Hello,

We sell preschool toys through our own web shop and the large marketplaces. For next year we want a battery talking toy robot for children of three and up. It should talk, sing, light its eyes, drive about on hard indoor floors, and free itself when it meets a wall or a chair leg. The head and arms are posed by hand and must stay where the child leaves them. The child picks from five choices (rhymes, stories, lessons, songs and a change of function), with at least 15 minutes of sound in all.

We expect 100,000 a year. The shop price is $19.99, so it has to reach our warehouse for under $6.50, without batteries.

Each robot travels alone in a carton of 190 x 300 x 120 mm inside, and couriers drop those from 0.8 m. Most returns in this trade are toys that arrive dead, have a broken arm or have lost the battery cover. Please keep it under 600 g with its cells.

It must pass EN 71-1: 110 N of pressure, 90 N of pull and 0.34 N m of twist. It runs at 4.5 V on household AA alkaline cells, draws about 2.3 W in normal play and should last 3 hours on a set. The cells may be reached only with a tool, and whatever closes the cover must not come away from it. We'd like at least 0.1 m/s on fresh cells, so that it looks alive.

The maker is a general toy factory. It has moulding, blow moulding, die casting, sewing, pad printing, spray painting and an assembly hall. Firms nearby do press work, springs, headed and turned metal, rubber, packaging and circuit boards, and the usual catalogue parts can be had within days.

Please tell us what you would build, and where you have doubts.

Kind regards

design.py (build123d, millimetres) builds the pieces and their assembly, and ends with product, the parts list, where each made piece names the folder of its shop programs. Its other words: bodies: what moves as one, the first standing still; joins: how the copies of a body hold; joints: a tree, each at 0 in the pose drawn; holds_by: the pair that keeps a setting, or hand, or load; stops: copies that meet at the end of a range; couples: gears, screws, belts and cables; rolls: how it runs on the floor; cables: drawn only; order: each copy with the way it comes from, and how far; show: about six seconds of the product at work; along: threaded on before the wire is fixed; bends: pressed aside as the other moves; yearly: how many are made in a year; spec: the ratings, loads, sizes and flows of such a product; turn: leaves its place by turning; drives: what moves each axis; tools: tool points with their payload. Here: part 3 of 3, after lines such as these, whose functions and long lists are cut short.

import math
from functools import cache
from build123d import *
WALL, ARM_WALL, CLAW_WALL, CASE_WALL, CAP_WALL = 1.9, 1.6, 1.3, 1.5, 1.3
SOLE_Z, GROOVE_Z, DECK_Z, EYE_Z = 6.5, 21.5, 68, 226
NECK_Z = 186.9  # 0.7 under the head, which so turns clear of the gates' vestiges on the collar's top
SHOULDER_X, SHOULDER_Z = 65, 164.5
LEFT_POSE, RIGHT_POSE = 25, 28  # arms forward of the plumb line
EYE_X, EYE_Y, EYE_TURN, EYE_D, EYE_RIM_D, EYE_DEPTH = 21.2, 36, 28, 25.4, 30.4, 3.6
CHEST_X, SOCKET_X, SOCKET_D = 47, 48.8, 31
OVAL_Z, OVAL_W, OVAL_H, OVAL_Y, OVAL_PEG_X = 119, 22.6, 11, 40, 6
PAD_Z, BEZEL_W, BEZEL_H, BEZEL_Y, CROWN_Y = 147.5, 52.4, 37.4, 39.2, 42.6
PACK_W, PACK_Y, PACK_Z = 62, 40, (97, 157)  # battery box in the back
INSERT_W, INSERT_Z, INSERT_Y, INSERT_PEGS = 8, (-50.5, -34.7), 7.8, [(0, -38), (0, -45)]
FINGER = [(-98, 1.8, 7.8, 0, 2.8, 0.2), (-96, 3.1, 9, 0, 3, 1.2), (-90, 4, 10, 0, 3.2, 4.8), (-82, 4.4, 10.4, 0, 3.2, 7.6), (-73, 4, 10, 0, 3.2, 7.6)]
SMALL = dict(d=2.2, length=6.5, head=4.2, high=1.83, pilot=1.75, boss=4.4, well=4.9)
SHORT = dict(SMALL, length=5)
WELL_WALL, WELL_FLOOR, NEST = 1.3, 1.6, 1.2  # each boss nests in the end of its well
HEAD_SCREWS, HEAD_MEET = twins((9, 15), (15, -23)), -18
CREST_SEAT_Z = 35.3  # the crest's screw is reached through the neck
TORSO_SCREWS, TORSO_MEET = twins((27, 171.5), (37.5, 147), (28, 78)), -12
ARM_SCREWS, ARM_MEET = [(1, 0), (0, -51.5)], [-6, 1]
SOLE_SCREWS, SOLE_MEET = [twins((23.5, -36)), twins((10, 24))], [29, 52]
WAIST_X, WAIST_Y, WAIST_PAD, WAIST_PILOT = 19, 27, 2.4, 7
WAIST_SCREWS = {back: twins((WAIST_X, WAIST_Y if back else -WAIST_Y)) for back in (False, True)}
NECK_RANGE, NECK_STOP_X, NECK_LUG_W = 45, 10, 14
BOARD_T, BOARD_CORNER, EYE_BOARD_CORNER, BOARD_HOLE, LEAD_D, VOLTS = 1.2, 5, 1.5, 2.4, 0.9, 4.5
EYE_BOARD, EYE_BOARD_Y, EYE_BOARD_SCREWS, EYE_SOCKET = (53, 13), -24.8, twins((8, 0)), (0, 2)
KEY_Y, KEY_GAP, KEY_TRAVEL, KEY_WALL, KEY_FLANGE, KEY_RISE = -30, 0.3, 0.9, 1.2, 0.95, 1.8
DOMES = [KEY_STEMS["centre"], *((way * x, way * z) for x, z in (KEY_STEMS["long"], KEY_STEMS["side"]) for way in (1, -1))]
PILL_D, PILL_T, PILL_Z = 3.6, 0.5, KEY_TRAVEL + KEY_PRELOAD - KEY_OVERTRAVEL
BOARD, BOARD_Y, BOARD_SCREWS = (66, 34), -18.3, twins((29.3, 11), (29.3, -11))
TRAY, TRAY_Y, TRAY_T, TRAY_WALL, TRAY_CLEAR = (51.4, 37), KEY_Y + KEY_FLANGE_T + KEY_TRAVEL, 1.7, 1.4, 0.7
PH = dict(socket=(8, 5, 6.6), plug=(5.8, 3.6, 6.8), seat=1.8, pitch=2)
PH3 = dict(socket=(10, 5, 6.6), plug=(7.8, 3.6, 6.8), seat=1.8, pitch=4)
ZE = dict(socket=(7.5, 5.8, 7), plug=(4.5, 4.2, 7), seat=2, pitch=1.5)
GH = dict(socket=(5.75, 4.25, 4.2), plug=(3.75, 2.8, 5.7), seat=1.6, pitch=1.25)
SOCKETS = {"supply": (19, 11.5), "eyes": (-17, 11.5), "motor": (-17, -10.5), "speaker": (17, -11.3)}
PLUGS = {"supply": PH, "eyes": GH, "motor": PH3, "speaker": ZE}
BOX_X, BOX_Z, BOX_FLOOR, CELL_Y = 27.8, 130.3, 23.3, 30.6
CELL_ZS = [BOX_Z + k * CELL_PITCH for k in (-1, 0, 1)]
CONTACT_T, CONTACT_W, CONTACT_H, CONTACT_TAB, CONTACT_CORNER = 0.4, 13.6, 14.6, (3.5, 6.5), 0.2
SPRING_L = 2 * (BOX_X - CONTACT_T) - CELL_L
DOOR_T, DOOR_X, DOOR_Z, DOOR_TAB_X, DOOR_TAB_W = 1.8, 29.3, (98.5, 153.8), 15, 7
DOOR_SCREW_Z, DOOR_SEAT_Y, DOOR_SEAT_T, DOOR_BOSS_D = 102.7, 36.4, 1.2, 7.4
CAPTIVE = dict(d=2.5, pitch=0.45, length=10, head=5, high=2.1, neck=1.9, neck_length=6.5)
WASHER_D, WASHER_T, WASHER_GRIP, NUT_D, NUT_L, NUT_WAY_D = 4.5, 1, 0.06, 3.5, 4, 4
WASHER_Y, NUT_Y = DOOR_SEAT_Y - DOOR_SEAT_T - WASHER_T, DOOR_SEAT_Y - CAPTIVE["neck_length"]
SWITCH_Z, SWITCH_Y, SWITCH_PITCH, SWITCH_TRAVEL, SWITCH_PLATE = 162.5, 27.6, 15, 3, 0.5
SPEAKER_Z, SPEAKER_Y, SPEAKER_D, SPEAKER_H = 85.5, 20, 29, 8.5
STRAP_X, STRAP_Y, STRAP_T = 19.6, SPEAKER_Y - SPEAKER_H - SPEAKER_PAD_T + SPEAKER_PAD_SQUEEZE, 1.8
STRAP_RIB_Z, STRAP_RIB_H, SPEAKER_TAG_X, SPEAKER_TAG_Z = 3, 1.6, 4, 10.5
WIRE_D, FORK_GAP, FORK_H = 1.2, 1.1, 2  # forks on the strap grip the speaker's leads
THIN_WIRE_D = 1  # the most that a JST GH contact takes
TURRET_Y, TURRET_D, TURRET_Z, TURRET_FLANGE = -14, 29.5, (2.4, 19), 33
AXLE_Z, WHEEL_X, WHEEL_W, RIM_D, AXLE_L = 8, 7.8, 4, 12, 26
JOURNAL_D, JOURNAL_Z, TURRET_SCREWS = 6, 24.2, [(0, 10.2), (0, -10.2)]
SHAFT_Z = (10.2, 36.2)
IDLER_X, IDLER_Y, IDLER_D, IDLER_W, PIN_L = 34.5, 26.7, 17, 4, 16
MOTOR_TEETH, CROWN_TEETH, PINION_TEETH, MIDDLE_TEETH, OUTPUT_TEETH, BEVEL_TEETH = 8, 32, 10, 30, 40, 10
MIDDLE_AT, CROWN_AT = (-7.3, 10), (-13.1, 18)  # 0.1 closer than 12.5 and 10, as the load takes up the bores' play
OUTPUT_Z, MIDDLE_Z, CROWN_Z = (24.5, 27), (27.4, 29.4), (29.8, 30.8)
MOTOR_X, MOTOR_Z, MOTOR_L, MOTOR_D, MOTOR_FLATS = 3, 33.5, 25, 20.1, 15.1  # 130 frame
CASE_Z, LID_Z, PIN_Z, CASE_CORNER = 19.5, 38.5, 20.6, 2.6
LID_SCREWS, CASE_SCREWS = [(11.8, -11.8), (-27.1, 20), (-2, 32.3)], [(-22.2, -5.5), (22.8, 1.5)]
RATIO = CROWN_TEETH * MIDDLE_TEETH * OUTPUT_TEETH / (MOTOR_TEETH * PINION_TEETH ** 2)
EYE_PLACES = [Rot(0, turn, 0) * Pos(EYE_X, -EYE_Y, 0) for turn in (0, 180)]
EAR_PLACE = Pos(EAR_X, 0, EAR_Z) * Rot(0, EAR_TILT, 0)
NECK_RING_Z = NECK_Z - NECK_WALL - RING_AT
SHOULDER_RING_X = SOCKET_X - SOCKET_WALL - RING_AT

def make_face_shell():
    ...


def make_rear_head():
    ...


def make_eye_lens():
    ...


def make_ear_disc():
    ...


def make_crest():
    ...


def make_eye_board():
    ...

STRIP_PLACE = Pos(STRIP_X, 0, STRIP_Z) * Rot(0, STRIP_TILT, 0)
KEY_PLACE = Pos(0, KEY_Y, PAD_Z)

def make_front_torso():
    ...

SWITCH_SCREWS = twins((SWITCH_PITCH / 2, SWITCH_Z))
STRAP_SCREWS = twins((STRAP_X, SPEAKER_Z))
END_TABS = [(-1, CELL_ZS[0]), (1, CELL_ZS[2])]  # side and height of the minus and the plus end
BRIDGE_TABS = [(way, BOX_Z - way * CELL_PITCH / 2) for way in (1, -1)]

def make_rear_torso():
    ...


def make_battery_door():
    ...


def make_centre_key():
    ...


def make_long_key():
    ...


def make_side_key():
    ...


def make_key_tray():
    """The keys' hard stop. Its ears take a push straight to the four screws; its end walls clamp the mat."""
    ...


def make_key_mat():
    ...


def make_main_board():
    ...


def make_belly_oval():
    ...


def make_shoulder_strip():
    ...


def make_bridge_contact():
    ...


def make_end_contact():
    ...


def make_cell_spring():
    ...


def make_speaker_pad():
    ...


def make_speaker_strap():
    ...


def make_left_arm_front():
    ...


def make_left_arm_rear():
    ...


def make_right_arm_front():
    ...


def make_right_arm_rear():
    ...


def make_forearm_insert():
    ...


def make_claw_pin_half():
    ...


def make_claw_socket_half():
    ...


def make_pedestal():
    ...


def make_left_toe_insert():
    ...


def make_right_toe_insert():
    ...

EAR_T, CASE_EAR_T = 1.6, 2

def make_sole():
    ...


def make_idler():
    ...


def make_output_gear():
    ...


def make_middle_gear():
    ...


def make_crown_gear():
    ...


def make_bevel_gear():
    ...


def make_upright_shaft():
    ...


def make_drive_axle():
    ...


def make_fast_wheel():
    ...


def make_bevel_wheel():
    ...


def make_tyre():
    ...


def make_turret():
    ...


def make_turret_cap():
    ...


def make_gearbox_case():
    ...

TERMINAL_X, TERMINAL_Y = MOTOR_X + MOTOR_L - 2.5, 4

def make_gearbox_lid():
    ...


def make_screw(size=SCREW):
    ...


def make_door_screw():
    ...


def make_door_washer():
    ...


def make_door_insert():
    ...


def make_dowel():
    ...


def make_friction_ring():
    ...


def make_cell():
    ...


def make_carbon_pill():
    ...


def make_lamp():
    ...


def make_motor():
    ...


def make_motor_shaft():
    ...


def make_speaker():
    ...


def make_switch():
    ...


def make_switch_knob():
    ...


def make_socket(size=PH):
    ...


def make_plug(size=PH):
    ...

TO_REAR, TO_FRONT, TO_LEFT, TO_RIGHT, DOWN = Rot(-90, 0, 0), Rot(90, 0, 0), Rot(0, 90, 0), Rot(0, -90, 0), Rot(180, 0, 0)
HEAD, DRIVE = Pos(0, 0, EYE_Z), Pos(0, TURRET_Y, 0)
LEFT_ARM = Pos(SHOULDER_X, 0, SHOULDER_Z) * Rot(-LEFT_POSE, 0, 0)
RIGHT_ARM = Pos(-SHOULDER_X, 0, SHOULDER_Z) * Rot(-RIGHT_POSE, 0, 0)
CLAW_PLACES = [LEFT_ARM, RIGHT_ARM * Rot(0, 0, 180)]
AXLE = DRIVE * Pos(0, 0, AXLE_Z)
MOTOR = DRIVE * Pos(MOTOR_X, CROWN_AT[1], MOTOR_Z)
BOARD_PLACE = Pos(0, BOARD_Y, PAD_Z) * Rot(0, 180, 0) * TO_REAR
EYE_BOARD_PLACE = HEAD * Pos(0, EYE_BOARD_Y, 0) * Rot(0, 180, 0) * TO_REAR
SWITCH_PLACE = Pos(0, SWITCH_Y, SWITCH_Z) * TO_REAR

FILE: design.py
INWARD = {1: TO_RIGHT, -1: TO_LEFT}
MINUS_ENDS = list(zip((-1, 1, -1), CELL_ZS))
CONTACT_Y = BOX_FLOOR + CONTACT_H / 2

if __name__ == "__main__":
    screw, small_screw, short_screw = make_screw(), make_screw(SMALL), make_screw(SHORT)
    lens, ear, lamp, ring = make_eye_lens(), make_ear_disc(), make_lamp(), make_friction_ring()
    long_key, side_key, strip, insert = make_long_key(), make_side_key(), make_shoulder_strip(), make_forearm_insert()
    socket, plug, cell, spring = make_socket(), make_plug(), make_cell(), make_cell_spring()
    bridge, end_contact, pin_half, socket_half = make_bridge_contact(), make_end_contact(), make_claw_pin_half(), make_claw_socket_half()
    tyre, idler, dowel, pill = make_tyre(), make_idler(), make_dowel(), make_carbon_pill()
    assembly = Compound(children=[
        Pos() * make_sole(),  # Sole-1
        Pos() * make_pedestal(),  # Pedestal-1
        Pos() * make_left_toe_insert(),  # Left toe insert-1
        Pos() * make_right_toe_insert(),  # Right toe insert-1
        *[Pos(x, IDLER_Y, IDLER_D / 2) * TO_LEFT * idler for x in (IDLER_X, -IDLER_X)],  # Idler
        *[Pos(x - PIN_L / 2, IDLER_Y, IDLER_D / 2) * TO_LEFT * dowel for x in (IDLER_X, -IDLER_X)],  # Idler pin
        *[Pos(x, y, meet - WELL_FLOOR) * DOWN * screw for spots, meet in zip(SOLE_SCREWS, SOLE_MEET) for x, y in spots],  # Sole screw
        DRIVE * make_gearbox_case(),  # Gearbox case-1
        DRIVE * make_gearbox_lid(),  # Gearbox lid-1
        *[DRIVE * Pos(x, y, MOTOR_Z + EAR_T) * small_screw for x, y in LID_SCREWS],  # Lid screw
        *[DRIVE * Pos(x, y, MOTOR_Z) * screw for x, y in CASE_SCREWS],  # Gearbox screw
        MOTOR * make_motor(),  # Motor-1
        MOTOR * make_motor_shaft(),  # Motor shaft-1
        *[DRIVE * Pos(x, y, PIN_Z) * dowel for x, y in (MIDDLE_AT, CROWN_AT)],  # Gear pin
        DRIVE * Pos(*CROWN_AT, CROWN_Z[0]) * make_crown_gear(),  # Crown gear-1
        DRIVE * Pos(*MIDDLE_AT, MIDDLE_Z[0]) * make_middle_gear(),  # Middle gear-1
        DRIVE * Pos(0, 0, OUTPUT_Z[0]) * make_output_gear(),  # Output gear-1
        DRIVE * Pos(0, 0, SHAFT_Z[0]) * make_upright_shaft(),  # Upright shaft-1
        AXLE * make_bevel_gear(),  # Bevel gear-1
        DRIVE * make_turret(),  # Turret-1
        DRIVE * make_turret_cap(),  # Turret cap-1
        *[DRIVE * Pos(x, y, AXLE_Z - CAP_WALL) * DOWN * small_screw for x, y in TURRET_SCREWS],  # Turret screw
        AXLE * Pos(-AXLE_L / 2, 0, 0) * TO_LEFT * make_drive_axle(),  # Drive axle-1
        AXLE * Pos(WHEEL_X, 0, 0) * TO_RIGHT * make_bevel_wheel(),  # Bevel wheel-1
        AXLE * Pos(-WHEEL_X, 0, 0) * TO_LEFT * make_fast_wheel(),  # Fast wheel-1
        *[AXLE * Pos(way * WHEEL_X, 0, 0) * INWARD[way] * tyre for way in (1, -1)],  # Tyre
        Pos() * make_front_torso(),  # Front torso-1
        Pos() * make_rear_torso(),  # Rear torso-1
        *[Pos(x, TORSO_MEET + WELL_FLOOR, z) * TO_REAR * screw for x, z in TORSO_SCREWS],  # Torso screw
        *[Pos(x, y, DECK_Z - WAIST_PAD) * DOWN * screw for spots in WAIST_SCREWS.values() for x, y in spots],  # Waist screw
        Pos(0, -OVAL_Y, OVAL_Z) * make_belly_oval(),  # Belly oval-1
        *[Rot(0, 0, turn) * STRIP_PLACE * strip for turn in (0, 180)],  # Shoulder strip
        KEY_PLACE * make_centre_key(),  # Centre key-1
        *[KEY_PLACE * Rot(0, turn, 0) * long_key for turn in (0, 180)],  # Long key
        *[KEY_PLACE * Rot(0, turn, 0) * side_key for turn in (0, 180)],  # Side key
        Pos(0, TRAY_Y, PAD_Z) * make_key_tray(),  # Key tray-1
        Pos(0, BOARD_Y, PAD_Z) * TO_FRONT * make_key_mat(),  # Key mat-1
        *[Pos(x, BOARD_Y - PILL_Z, PAD_Z + z) * TO_FRONT * pill for x, z in DOMES],  # Carbon pill
        BOARD_PLACE * make_main_board(),  # Main board-1
        *[BOARD_PLACE * Pos(x, y, BOARD_T) * small_screw for x, y in BOARD_SCREWS],  # Board screw
        BOARD_PLACE * Pos(*SOCKETS["supply"], BOARD_T) * socket,  # Socket-1
        BOARD_PLACE * Pos(*SOCKETS["supply"], BOARD_T + PH["seat"]) * plug,  # Plug-1
        BOARD_PLACE * Pos(*SOCKETS["motor"], BOARD_T) * make_socket(PH3),  # PH3 socket-1
        BOARD_PLACE * Pos(*SOCKETS["motor"], BOARD_T + PH3["seat"]) * make_plug(PH3),  # PH3 plug-1
        BOARD_PLACE * Pos(*SOCKETS["speaker"], BOARD_T) * make_socket(ZE),  # ZE socket-1
        BOARD_PLACE * Pos(*SOCKETS["speaker"], BOARD_T + ZE["seat"]) * make_plug(ZE),  # ZE plug-1
        BOARD_PLACE * Pos(*SOCKETS["eyes"], BOARD_T) * make_socket(GH),  # GH socket-1
        BOARD_PLACE * Pos(*SOCKETS["eyes"], BOARD_T + GH["seat"]) * make_plug(GH),  # GH plug-1
        *[Pos(way * BOX_X, CONTACT_Y, z) * INWARD[way] * bridge for way, z in BRIDGE_TABS],  # Bridge contact
        *[Pos(way * BOX_X, CONTACT_Y, z) * INWARD[way] * end_contact for way, z in END_TABS],  # End contact
        *[Pos(way * (BOX_X - CONTACT_T), CELL_Y, z) * INWARD[way] * spring for way, z in MINUS_ENDS],  # Cell spring
        *[Pos(way * (BOX_X - CONTACT_T - SPRING_L), CELL_Y, z) * INWARD[way] * cell for way, z in MINUS_ENDS],  # Cell
        Pos(0, PACK_Y, BOX_Z) * make_battery_door(),  # Battery door-1
        Pos(0, DOOR_SEAT_Y, DOOR_SCREW_Z) * TO_REAR * make_door_screw(),  # Door screw-1
        Pos(0, WASHER_Y, DOOR_SCREW_Z) * TO_REAR * make_door_washer(),  # Door washer-1
        Pos(0, NUT_Y, DOOR_SCREW_Z) * TO_REAR * make_door_insert(),  # Door insert-1
        SWITCH_PLACE * make_switch(),  # Power switch-1
        SWITCH_PLACE * Pos(-SWITCH_TRAVEL / 2, 0, 0) * make_switch_knob(),  # Switch knob-1
        *[Pos(x, SWITCH_Y - SWITCH_PLATE, z) * TO_FRONT * short_screw for x, z in SWITCH_SCREWS],  # Switch screw
        Pos(0, SPEAKER_Y, SPEAKER_Z) * TO_FRONT * make_speaker(),  # Speaker-1
        Pos(0, STRAP_Y, SPEAKER_Z) * TO_REAR * make_speaker_pad(),  # Speaker pad-1
        Pos(0, STRAP_Y, SPEAKER_Z) * TO_FRONT * make_speaker_strap(),  # Speaker strap-1
        *[Pos(x, STRAP_Y - STRAP_T, z) * TO_FRONT * small_screw for x, z in STRAP_SCREWS],  # Strap screw
        HEAD * make_face_shell(),  # Face shell-1
        HEAD * make_rear_head(),  # Rear head-1
        *[HEAD * Pos(x, HEAD_MEET + WELL_FLOOR, z) * TO_REAR * screw for x, z in HEAD_SCREWS],  # Head screw
        *[HEAD * place * lens for place in EYE_PLACES],  # Eye lens
        *[HEAD * Rot(0, 0, turn) * EAR_PLACE * TO_LEFT * ear for turn in (0, 180)],  # Ear disc
        HEAD * make_crest(),  # Crest-1
        HEAD * Pos(0, 0, CREST_SEAT_Z) * DOWN * small_screw,  # Crest screw-1
        EYE_BOARD_PLACE * make_eye_board(),  # Eye board-1
        EYE_BOARD_PLACE * Pos(*EYE_SOCKET, BOARD_T) * socket,  # Socket-2
        EYE_BOARD_PLACE * Pos(*EYE_SOCKET, BOARD_T + PH["seat"]) * plug,  # Plug-2
        *[HEAD * Pos(x, EYE_BOARD_Y, 0) * TO_FRONT * lamp for x in (EYE_X, -EYE_X)],  # Eye lamp
        *[EYE_BOARD_PLACE * Pos(x, y, BOARD_T) * small_screw for x, y in EYE_BOARD_SCREWS],  # Eye board screw
        LEFT_ARM * make_left_arm_front(),  # Left arm front-1
        LEFT_ARM * make_left_arm_rear(),  # Left arm rear-1
        RIGHT_ARM * make_right_arm_front(),  # Right arm front-1
        RIGHT_ARM * make_right_arm_rear(),  # Right arm rear-1
        *[arm * Pos(way * x, meet + WELL_FLOOR, z) * TO_REAR * small_screw
          for arm, way in ((LEFT_ARM, 1), (RIGHT_ARM, -1)) for (x, z), meet in zip(ARM_SCREWS, ARM_MEET)],  # Arm screw
        *[arm * Pos(0, -INSERT_Y, 0) * insert for arm in (LEFT_ARM, RIGHT_ARM)],  # Forearm insert
        *[place * pin_half for place in CLAW_PLACES],  # Claw pin half
        *[place * socket_half for place in CLAW_PLACES],  # Claw socket half
        *[Pos(x, 0, SHOULDER_Z) * TO_LEFT * ring for x in (SHOULDER_RING_X, -SHOULDER_RING_X)],  # Friction ring
        Pos(0, 0, NECK_RING_Z) * ring,  # Friction ring-3
    ])


# ================================================================ product
def copies(name, count, first=1):
    return [f"{name}-{k}" for k in range(first, first + count)]


def made(name, material, finish):
    return {name: {"folder": name.lower().replace(" ", "_"), "material": material, "finish": finish}}


def put(names, way=None, travel=40):
    names = [names] if isinstance(names, str) else names
    return {"put": names, "from": list(way), "travel": travel} if way else {"put": names}


def group(name, *steps):
    return {"group": name, "steps": list(steps)}


def hinge(name, on, at, axis, **more):
    return {"name": name, "type": "hinge", "on": on, "moves": name, "at": list(at), "axis": list(axis), **more}


def wire(colour, *points, d=WIRE_D):
    """A 26 AWG lead through (place, direction) or (place, direction, body) points."""
    return {"d": d, "finish": f"{colour} plastic", "through": [[(*body, "frame")[0], list(at), list(way)] for at, way, *body in points]}


def plug_pin(name, way):
    """Where a lead leaves its plug, on the main board or, without a name, on the eye board."""
    (x, z), y, level = (SOCKETS[name], BOARD_Y, PAD_Z) if name else (EYE_SOCKET, EYE_BOARD_Y, EYE_Z)
    size = PLUGS.get(name, PH)
    return -x + way * size["pitch"] / 2, y + BOARD_T + size["seat"] + size["plug"][2], level + z


UP, UNDER, BACK, FORE, LEFT, RIGHT = (0, 0, 1), (0, 0, -1), (0, 1, 0), (0, -1, 0), (1, 0, 0), (-1, 0, 0)
WHITE, BLUE, CLEAR_BLUE, GREY, BLACK = "#f1f0fa plastic", "#1e34b4 plastic", "#2f6fe0 plastic", "#858585 plastic", "black plastic"
MOTOR_NAME = "brushed DC motor, 130 frame, 3 to 4.5 V, 7500 rpm at 0.8 mN m, with 8-tooth pinion and 100 nF capacitor"
SWITCH_NAME = "slide switch, single pole, holes 15 apart, 2 A 6 V"
KEY_COPIES = {"function key": "Centre key-1", "rhymes key": "Long key-1", "story key": "Long key-2", "lesson key": "Side key-1", "song key": "Side key-2"}
BOARD_SOCKETS, BOARD_PLUGS = ["Socket-1", "PH3 socket-1", "ZE socket-1", "GH socket-1"], ["Plug-1", "PH3 plug-1", "ZE plug-1", "GH plug-1"]
MOTOR_RPM, MOTOR_TORQUE, STALL_TORQUE, EFFICIENCY = 7500, 0.0008, 0.004, 0.65
TAB_Y, SWITCH_PIN_Y, FORK_Y = BOX_FLOOR - CONTACT_TAB[1], SWITCH_Y - 8, STRAP_Y - STRAP_T - STRAP_RIB_H - WIRE_D / 2 - 0.1


def arm_steps(side, k, out):
    pose = math.radians((LEFT_POSE, RIGHT_POSE)[k - 1])
    behind = (0, math.cos(pose), -math.sin(pose))
    before = [-v for v in behind]
    return [group(f"claw {k}", put(f"Claw pin half-{k}"), put(f"Claw socket half-{k}", behind if k == 1 else before, 20)),
            group(f"arm {k}", put(f"{side} arm front-1"), put(f"Forearm insert-{k}", before, 15), put(f"@claw {k}", behind), put(f"{side} arm rear-1", behind),
                  put(copies("Arm screw", 2, 2 * k - 1), behind), put(f"Friction ring-{k}", out, 15))]


product = {
    "name": "Talking toy robot",
    "yearly": 100000,

    "pieces": {
        **{key: value for names, material, finish in (
            (("Sole", "Pedestal", "Front torso", "Rear torso", "Battery door", "Speaker strap", "Key tray", "Face shell", "Rear head",
              "Left arm front", "Left arm rear", "Right arm front", "Right arm rear"), "ABS", WHITE),
            (("Crest", "Belly oval", "Shoulder strip", "Forearm insert", "Left toe insert", "Right toe insert"), "ABS", BLUE),
            (("Eye lens", "Ear disc", "Claw pin half", "Claw socket half"), "ABS", CLEAR_BLUE),
            (("Centre key", "Long key", "Side key"), "ABS", GREY),
            (("Gearbox case",), "ABS", BLACK),
            (("Crown gear", "Output gear", "Idler"), "acetal (POM)", "white plastic"),
            (("Middle gear", "Bevel gear"), "PA6", "#e8e0c8 plastic"),
            (("Gearbox lid", "Turret", "Turret cap", "Fast wheel", "Bevel wheel"), "acetal (POM)", BLACK),
            (("Tyre",), "rubber NR", "black rubber"),
            (("Key mat",), "silicone", "#d8d8d0 plastic"),
            (("Speaker pad",), "foam", "black rubber"),
            (("Upright shaft", "Drive axle"), "cold-heading steel C10C", "nickel"),
            (("Bridge contact", "End contact", "Cell spring"), "spring steel", "nickel"),
            (("Main board", "Eye board"), "FR4", "green plastic"),
        ) for name in names for key, value in made(name, material, finish).items()},
        **{name: {"bought": "TAPPING 2.6x8"} for name in ("Sole screw", "Gearbox screw", "Torso screw", "Waist screw", "Head screw")},
        **{f"{name} screw": {"bought": "TAPPING 2.2x6.5"} for name in ("Lid", "Turret", "Board", "Strap", "Eye board", "Arm", "Crest")},
        "Switch screw": {"bought": "TAPPING 2.2x5"},
        "Door screw": {"bought": "captive pan head screw M2.5 x 10, cross recess, shank reduced to 1.9", "material": "steel", "finish": "zinc steel", "grams": 0.4,
                       "threads": [{"male": True, "d": CAPTIVE["d"], "pitch": CAPTIVE["pitch"], "from": [0, 0, -CAPTIVE["neck_length"]], "to": [0, 0, -CAPTIVE["length"]]}]},
        "Door washer": {"bought": "threaded retaining washer for captive screws, M2.5 x 4.5 x 1", "material": "steel", "finish": "zinc steel", "grams": 0.1,
                        "threads": [{"male": False, "d": CAPTIVE["d"], "pitch": CAPTIVE["pitch"], "from": [0, 0, 0], "to": [0, 0, WASHER_T]}]},
        "Door insert": {"bought": "INSERT M2.5x4"},
        "Idler pin": {"bought": "ISO2338 2x16"},
        "Gear pin": {"bought": "ISO2338 2x16"},
        "Friction ring": {"bought": "ORING 12x2"},
        "Cell": {"bought": "CELL AA"},
        "Eye lamp": {"bought": "LED 5"},
        "Carbon pill": {"bought": "carbon pill 3.6 x 0.5, conductive silicone", "material": "silicone", "finish": "black rubber", "grams": 0.01},
        "Motor": {"bought": MOTOR_NAME, "material": "steel", "finish": "zinc steel", "grams": 16},
        "Motor shaft": {"bought": MOTOR_NAME, "material": "steel", "finish": "steel", "grams": 1.2},
        "Speaker": {"bought": "speaker 29 mm, 8 ohm 0.5 W", "material": "steel", "finish": "zinc steel", "grams": 7},
        "Power switch": {"bought": SWITCH_NAME, "material": "steel", "finish": "nickel", "grams": 1},
        "Switch knob": {"bought": SWITCH_NAME, "material": "PA6", "finish": BLACK, "grams": 0.2},
        **{name: {"bought": f"JST {part}", "material": "PA6", "finish": "#e8e0c8 plastic", "grams": grams} for name, part, grams in (
            ("Socket", "B2B-PH-SM4-TB socket, 2 pins, 2 A", 0.3), ("PH3 socket", "B3B-PH-SM4-TB socket, 3 pins, 2 A", 0.4),
            ("ZE socket", "BM02B-ZESS-TBT socket, 2 pins, 2 A", 0.3), ("GH socket", "BM02B-GHS-TBT socket, 2 pins, 1 A", 0.1))},
        **{name: {"bought": f"JST {part}", "material": "PA6", "finish": "white plastic", "grams": grams} for name, part, grams in (
            ("Plug", "PHR-2 keyed plug, 2 pins, 2 A", 0.2), ("PH3 plug", "PHR-3 keyed plug, 3 pins, 2 A", 0.2),
            ("ZE plug", "ZER-02V-S keyed plug, 2 pins, 2 A", 0.2), ("GH plug", "GHR-02V-S keyed plug, 2 pins, 1 A", 0.1))},
    },
    "bodies": {
        "frame": ["Sole-1"],
        "neck": ["Face shell-1", "Rear head-1", "Crest-1", "Crest screw-1", "Eye board-1", "Socket-2", "Plug-2", "Friction ring-3", *copies("Head screw", 4),
                 *(name for piece in ("Eye lens", "Ear disc", "Eye lamp", "Eye board screw") for name in copies(piece, 2))],
        **{f"{side.lower()} shoulder": [f"{side} arm front-1", f"{side} arm rear-1", *copies("Arm screw", 2, 2 * k - 1),
                                        *(f"{piece}-{k}" for piece in ("Forearm insert", "Claw pin half", "Claw socket half", "Friction ring"))]
           for k, side in ((1, "Left"), (2, "Right"))},
        **{name: [copy] for name, copy in KEY_COPIES.items()},
        "power": ["Switch knob-1"],
        "turret": ["Turret-1", "Turret cap-1", *copies("Turret screw", 2)],
        "drive axle": ["Drive axle-1", "Bevel wheel-1", "Fast wheel-1", *copies("Tyre", 2)],
        "upright shaft": ["Upright shaft-1", "Bevel gear-1", "Output gear-1"],
        "middle gear": ["Middle gear-1"],
        "crown gear": ["Crown gear-1"],
        "motor rotor": ["Motor shaft-1"],
        "left idler": ["Idler-1"],
        "right idler": ["Idler-2"],
    },
    "joins": [
        *([name, "Upright shaft-1", "press"] for name in ("Bevel gear-1", "Output gear-1")),
        *([name, "Drive axle-1", "press"] for name in ("Bevel wheel-1", "Fast wheel-1")),
        ["Tyre-1", "Bevel wheel-1", "press"], ["Tyre-2", "Fast wheel-1", "press"],
        ["Door insert-1", "Rear torso-1", "press"],  # set with heat
        ["Door washer-1", "Battery door-1", "press"],
        # the trim is set on its pegs with solvent cement
        ["Left toe insert-1", "Pedestal-1", "glue"], ["Right toe insert-1", "Pedestal-1", "glue"],
        ["Belly oval-1", "Front torso-1", "glue"],
        ["Forearm insert-1", "Left arm front-1", "glue"], ["Forearm insert-2", "Right arm front-1", "glue"],
        *(join for k in (1, 2) for join in ([f"Eye lens-{k}", "Face shell-1", "glue"],
                                            [f"Claw pin half-{k}", f"Claw socket half-{k}", "glue"], [f"Eye lamp-{k}", "Eye board-1", "solder"])),
        *([name, "Main board-1", "solder"] for name in BOARD_SOCKETS), ["Socket-2", "Eye board-1", "solder"],
        # A plug is held by the friction lock or latch of its socket, and can be pulled
        *([*pair, "press"] for pair in zip(BOARD_PLUGS, BOARD_SOCKETS)), ["Plug-2", "Socket-2", "press"],
        ["Speaker pad-1", "Speaker strap-1", "glue"],  # by its adhesive back
        *(["Key mat-1", name, "overmould"] for name in copies("Carbon pill", 5)),
        *([name, "Rear torso-1", "snap"] for name in copies("End contact", 2) + copies("Bridge contact", 2)),
        ["Cell spring-1", "End contact-1", "solder"], ["Cell spring-2", "Bridge contact-1", "solder"], ["Cell spring-3", "Bridge contact-2", "solder"],
    ],
    "joints": [
        hinge("neck", "frame", (0, 0, NECK_Z), UP, range=[-NECK_RANGE, NECK_RANGE], holds_by=["Friction ring-3", "Front torso-1"]),
        hinge("left shoulder", "frame", (SOCKET_X, 0, SHOULDER_Z), RIGHT, holds_by=["Friction ring-1", "Front torso-1"]),
        hinge("right shoulder", "frame", (-SOCKET_X, 0, SHOULDER_Z), RIGHT, holds_by=["Friction ring-2", "Front torso-1"]),
        *({"name": name, "type": "slide", "on": "frame", "moves": name, "at": [x, KEY_Y, PAD_Z + z], "axis": BACK, "range": [0, KEY_TRAVEL]}
          for name, (x, z) in zip(KEY_COPIES, DOMES)),
        {"name": "power", "type": "slide", "on": "frame", "moves": "power", "at": [0, SWITCH_Y, SWITCH_Z], "axis": LEFT, "range": [0, SWITCH_TRAVEL],
         "holds_by": ["Switch knob-1", "Power switch-1"]},
        # Bump and go: the turret rides on the upright shaft as the carrier of a differential. Both wheels are fast on the axle, so
        # the floor holds its heading (about 18 mN m of scrub against under 2 of drag) and the body trails into line behind it.
        hinge("upright shaft", "frame", (0, TURRET_Y, OUTPUT_Z[0]), UP),
        hinge("turret", "upright shaft", (0, TURRET_Y, CASE_Z), UP),
        hinge("drive axle", "turret", (0, TURRET_Y, AXLE_Z), LEFT),
        hinge("middle gear", "frame", (MIDDLE_AT[0], TURRET_Y + MIDDLE_AT[1], MIDDLE_Z[0]), UP),
        hinge("crown gear", "frame", (CROWN_AT[0], TURRET_Y + CROWN_AT[1], CROWN_Z[0]), UP),
        hinge("motor rotor", "frame", (MOTOR_X, TURRET_Y + CROWN_AT[1], MOTOR_Z), LEFT),
        hinge("left idler", "frame", (IDLER_X, IDLER_Y, IDLER_D / 2), LEFT),
        hinge("right idler", "frame", (-IDLER_X, IDLER_Y, IDLER_D / 2), LEFT),
    ],
    "stops": [
        *({"joint": "neck", "at": at, "between": ["Face shell-1", "Front torso-1"]} for at in (-NECK_RANGE, NECK_RANGE)),
        *({"joint": name, "at": at, "between": [copy, other]} for name, copy in KEY_COPIES.items() for at, other in ((0, "Front torso-1"), (KEY_TRAVEL, "Key tray-1"))),
        *({"joint": "power", "at": at, "between": ["Switch knob-1", "Power switch-1"]} for at in (0, SWITCH_TRAVEL)),
    ],
    "bends": [["Key mat-1", copy] for copy in KEY_COPIES.values()],
    # Teeth, pins and shafts run in grease, which isn't drawn
    "couples": [
        {"follows": "drive axle", "drive": "turret", "ratio": 1, "between": ["Bevel wheel-1", "Bevel gear-1"]},
        {"follows": "middle gear", "drive": "upright shaft", "ratio": -OUTPUT_TEETH / PINION_TEETH, "between": ["Middle gear-1", "Output gear-1"]},
        {"follows": "crown gear", "drive": "middle gear", "ratio": -MIDDLE_TEETH / PINION_TEETH, "between": ["Crown gear-1", "Middle gear-1"]},
        {"follows": "motor rotor", "drive": "crown gear", "ratio": CROWN_TEETH / MOTOR_TEETH, "between": ["Motor shaft-1", "Crown gear-1"]},
    ],
    "drives": [{"joint": "upright shaft", "by": ["Motor-1", "Motor shaft-1"], "rated": round(MOTOR_TORQUE * RATIO * EFFICIENCY, 3),
                "peak": round(STALL_TORQUE * RATIO * EFFICIENCY, 3), "speed": round(6 * MOTOR_RPM / RATIO), "brake": False}],
    # The claws are rigid and open, and carry nothing.
    "tools": [{"on": f"Claw pin half-{k}", "at": list((place * Pos(0, 0, FINGER[0][0])).position), "payload_kg": 0} for k, place in enumerate(CLAW_PLACES, 1)],
    "rolls": {"along": FORE, "driven_by": "drive axle",
              "wheels": [["drive axle", "Tyre-1", "Tyre-2"], ["left idler", "Idler-1"], ["right idler", "Idler-2"]]},
    # Supply: one rail, 4.5 V from three AA cells; 0.5 A running, 1.3 A at stall, behind the polarity guard Q4 and the 1.1 A resettable fuse F1.
    # Power switch (the only stop): in the red lead from the plus contact to J1 (PH, two pins); the black lead runs from the minus contact to J1.
    # Motor, 0.3 A and 1 A at stall: 0.35 A resettable fuse F2, transistor Q1 (5 A) with diode D1, socket J2 (PH, three pins), yellow and blue leads through the deck.
    # U1 ramps it up over 0.3 s, so that the tyres don't slip at the start.
    # Logic, 3 V from regulator U4, 15 mA: controller U1 (CH32V003) and 4 MB flash U2, which holds 17 minutes of sound (4-bit ADPCM at 8 kHz).
    # Speaker, 8 ohm, 0.35 W and 0.34 A at its peaks: PWM bridge Q5 to Q8 on 2.8 V from regulator U3, socket J3 (ZE), green leads through the strap's forks.
    # Eye lamps, 2 x 10 mA: transistor Q3, socket J4 (GH), white and orange leads through the neck to the eye board's socket.
    # Keys: five carbon pills on the main board's own pads, to inputs of the controller U1. No encoder, brake or other sensor.
    # Supply and speaker leads hang in loops, so that the back lies 100 mm off while they are plugged in; the motor's let the sole lie 70 mm off.
    "cables": [
        wire("red", ((BOX_X - 0.2, TAB_Y, CELL_ZS[2]), FORE), ((20, 9, 148), (-1, 0, 0.5)), ((5, 10, 159), (-1, 0.3, 0.6)), ((0, SWITCH_PIN_Y, SWITCH_Z), BACK)),
        wire("red", ((-3, SWITCH_PIN_Y, SWITCH_Z), FORE), ((-9, 12, 150), (-0.2, 0, -1)), ((-10, 14, 112), (0, -0.2, -1)), ((-15, 6, 99), (-1, -0.8, 0)),
             ((-20, 2, 112), UP), ((-19, 4, 148), (0.1, -0.2, 1)), (plug_pin("supply", 1), FORE)),
        wire("black", ((0.2 - BOX_X, TAB_Y, CELL_ZS[0]), FORE), ((-27, 10, 106), (0, -0.2, -1)), ((-27, 7, 97), (0, -0.6, -1)), ((-25, -8, 86), FORE),
             ((-24, -23, 100), UP), ((-25, -5, 124), (0, 0.5, 1)), ((-24, 2, 148), (0.1, 0, 1)), (plug_pin("supply", -1), FORE)),
        *(wire("green", (plug_pin("speaker", way), BACK), ((-15 + way, -1 - way, 128), (0.2, 0, -1)), ((-13 + way, -9 - way, 108), (0, -0.6, -1)),
               ((-8, -22 - way, 101 + way), (1, -0.5, 0)), ((6, -22 - way, 108 + way), (0.7, 0.2, 0.7)), ((15 - way, -18 - way, 106), (0.4, 0.2, -1)),
               ((11 + 2 * way, -13, 86), (-0.4, 0.3, -1)), ((way * SPEAKER_TAG_X, -4, 74.5), BACK),
               *(((way * SPEAKER_TAG_X, FORK_Y, SPEAKER_Z + z), UP) for z in (-STRAP_RIB_Z - 1, STRAP_RIB_Z + 1)),
               ((way * SPEAKER_TAG_X, SPEAKER_Y - 4.4, SPEAKER_Z + SPEAKER_TAG_Z), BACK)) for way in (1, -1)),
        *(wire(colour, (plug_pin("motor", way), BACK), ((14 + way, 0, 122), (-0.3, 0, -1)), ((way, -way, 84), UNDER), ((way, -way, DECK_Z - 4), UNDER),
               ((11, -9 - 2 * way, 54 - way), (0.6, -0.8, -0.2)), ((4, -22 - way, 51 - way), RIGHT), ((-12, -22 - way, 51 - way), RIGHT), ((-24 - way, -6, 51 - way), BACK),
               ((-12, 12 + way, 51 - way), LEFT), ((8, 12 + way, 53 - way), (1, -0.2, 0.1)),
               ((TERMINAL_X, TURRET_Y + CROWN_AT[1] - way * TERMINAL_Y, MOTOR_Z + MOTOR_FLATS / 2 + 3), UNDER))
          for colour, way in (("yellow", 1), ("blue", -1))),
        *(wire(colour, (plug_pin("eyes", way), BACK), ((10 + way, way + 1, 161), (-1, 0.1, 0.3)), ((way, way, 173), UP), ((way, way, 194), UP, "neck"),
               ((way, 2, 214), UP, "neck"), (plug_pin(None, way), FORE, "neck"), d=THIN_WIRE_D)
          for colour, way in (("white", 1), ("orange", -1))),
    ],
    # The leads are soldered to speaker, switch and contacts before the back goes on, and to the motor before the sole does, which the order can't say
    "order": [
        group("bevel wheel", put("Bevel wheel-1"), put("Tyre-1", RIGHT, 12)),
        group("fast wheel", put("Fast wheel-1"), put("Tyre-2", LEFT, 10)),
        group("axle", put("Drive axle-1"), put("@bevel wheel", LEFT, 15), put("@fast wheel", RIGHT, 15)),
        group("upright", put("Upright shaft-1"), put("Bevel gear-1", UNDER, 10)),
        # The output gear is pressed to its shoulder while the turret is still open, with an anvil under the shaft's foot.
        group("gearbox", put("Gearbox case-1"), put("Turret-1", UNDER, 20), put("@upright", UNDER), put("Output gear-1", UP, 20),
              put("@axle", UNDER, 20), put("Turret cap-1", UNDER, 20), put(copies("Turret screw", 2), UNDER, 20),
              put(copies("Gear pin", 2), UP, 20), put("Middle gear-1", UP, 20), put("Crown gear-1", UP, 20), put(["Motor-1", "Motor shaft-1"], UP, 25),
              put("Gearbox lid-1", UP, 20), put(copies("Lid screw", 3), UP, 20)),
        *(group(f"idler {k}", put(f"Idler-{k}"), put(f"Idler pin-{k}", LEFT, 20)) for k in (1, 2)),
        group("pedestal", put("Pedestal-1"), put(["Left toe insert-1", "Right toe insert-1"], UP, 45)),
        group("eye board", put("Eye board-1"), put("Socket-2", BACK, 10), put(copies("Eye lamp", 2), FORE, 10)),
        group("head", put("Face shell-1"), put(copies("Eye lens", 2), FORE, 25), put("@eye board", BACK), put(copies("Eye board screw", 2), BACK), put("Plug-2", BACK),
              put(copies("Ear disc", 2), BACK), put("Rear head-1", BACK), put(copies("Head screw", 4), BACK, 75), put("Crest-1", UP, 25),
              put("Crest screw-1", UNDER, 95), put("Friction ring-3", UNDER, 15)),
        *arm_steps("Left", 1, RIGHT),
        *arm_steps("Right", 2, LEFT),
        group("main board", put("Main board-1"), put(BOARD_SOCKETS, BACK, 10)),
        group("key mat", put("Key mat-1"), put(copies("Carbon pill", 5), BACK, 10)),  # the pills lie in the mat's mould
        group("chest", put("Front torso-1"), put("Belly oval-1", FORE, 15), put(list(KEY_COPIES.values()), BACK, 50), put("Key tray-1", BACK),
              put("@key mat", BACK), put("@main board", BACK), put(copies("Board screw", 4), BACK)),
        *(group(f"contact {k}", put(plate), put(f"Cell spring-{k}", (-way, 0, 0), 10))
          for k, plate, (way, _) in zip((1, 2, 3), ("End contact-1", "Bridge contact-1", "Bridge contact-2"), MINUS_ENDS)),
        group("strap", put("Speaker strap-1"), put("Speaker pad-1", BACK, 10)),
        group("back", put("Rear torso-1"), put("Door insert-1", BACK, 20), *(put(f"@contact {k}", BACK, 30) for k in (1, 2, 3)), put("End contact-2", BACK, 30),
              put(["Power switch-1", "Switch knob-1"], FORE, 55), put(copies("Switch screw", 2), FORE, 50),
              put("Speaker-1", FORE), put("@strap", FORE), put(copies("Strap screw", 2), FORE)),
        group("door", put("Battery door-1"), put("Door washer-1", FORE, 10)),
        # The chest lies face down in a nest; head and arms are pushed between its horns, where their rings hold them.
        group("body", put("@chest"), put(copies("Shoulder strip", 2), BACK, 20), put("@head", BACK, 60), put("@arm 1", BACK, 100), put("@arm 2", BACK, 100),
              put(BOARD_PLUGS, BACK, 25), put("@back", BACK, 70), put(copies("Torso screw", 6), BACK, 65),
              put("@pedestal", UNDER, 20), put(copies("Waist screw", 4), UNDER, 60)),
        put("Sole-1"), put("@gearbox", UP, 60), put(copies("Gearbox screw", 2), UP), put("@idler 1", UP, 60), put("@idler 2", UP, 60),
        put("@body", UP, 45), put(copies("Sole screw", 4), UNDER, 65), put(copies("Cell", 3), BACK, 25),
        {"put": ["@door"], "turn": {"at": [0, PACK_Y, DOOR_Z[1]], "axis": LEFT, "angle": 12}, "path": [[0, 0.6, -3], [0, 20, -3]]},
        put("Door screw-1", BACK, 20),  # through the washer's thread, and on into the insert
    ],
    "show": [
        {"move": {"function key": KEY_TRAVEL}, "seconds": 0.3},
        {"move": {"function key": 0}, "light": True, "seconds": 0.3},
        {"move": {"upright shaft": -1080, "turret": 1080}, "seconds": 1.2, "steady": True},
        {"move": {"upright shaft": -1440}, "seconds": 1.2, "steady": True},
        {"move": {"left shoulder": 130, "right shoulder": 45, "neck": 35}, "seconds": 1},
        {"move": {"left shoulder": 42, "right shoulder": -30, "neck": -35, "story key": KEY_TRAVEL}, "seconds": 1},
        {"move": {"left shoulder": 0, "right shoulder": 0, "neck": 0, "story key": 0, "upright shaft": -2160, "turret": 1800}, "seconds": 1, "steady": True},
    ],
    # The loads are those of the toy standard EN 71-1: 110 N of pressure, 90 N of pull and 0.34 N m of twist.
    "spec": {"size": [165, None, 270], "grams": 430, "volts": VOLTS, "watts": 2.3, "run_hours": 3,
             "loads": [{"on": "Crest-1", "newtons": 110, "way": UNDER}, {"joint": "neck", "newton_metres": 0.34},
                       {"on": "Claw pin half-1", "newtons": 90, "way": list((Rot(-LEFT_POSE, 0, 0) * Pos(UNDER)).position)}]},
}
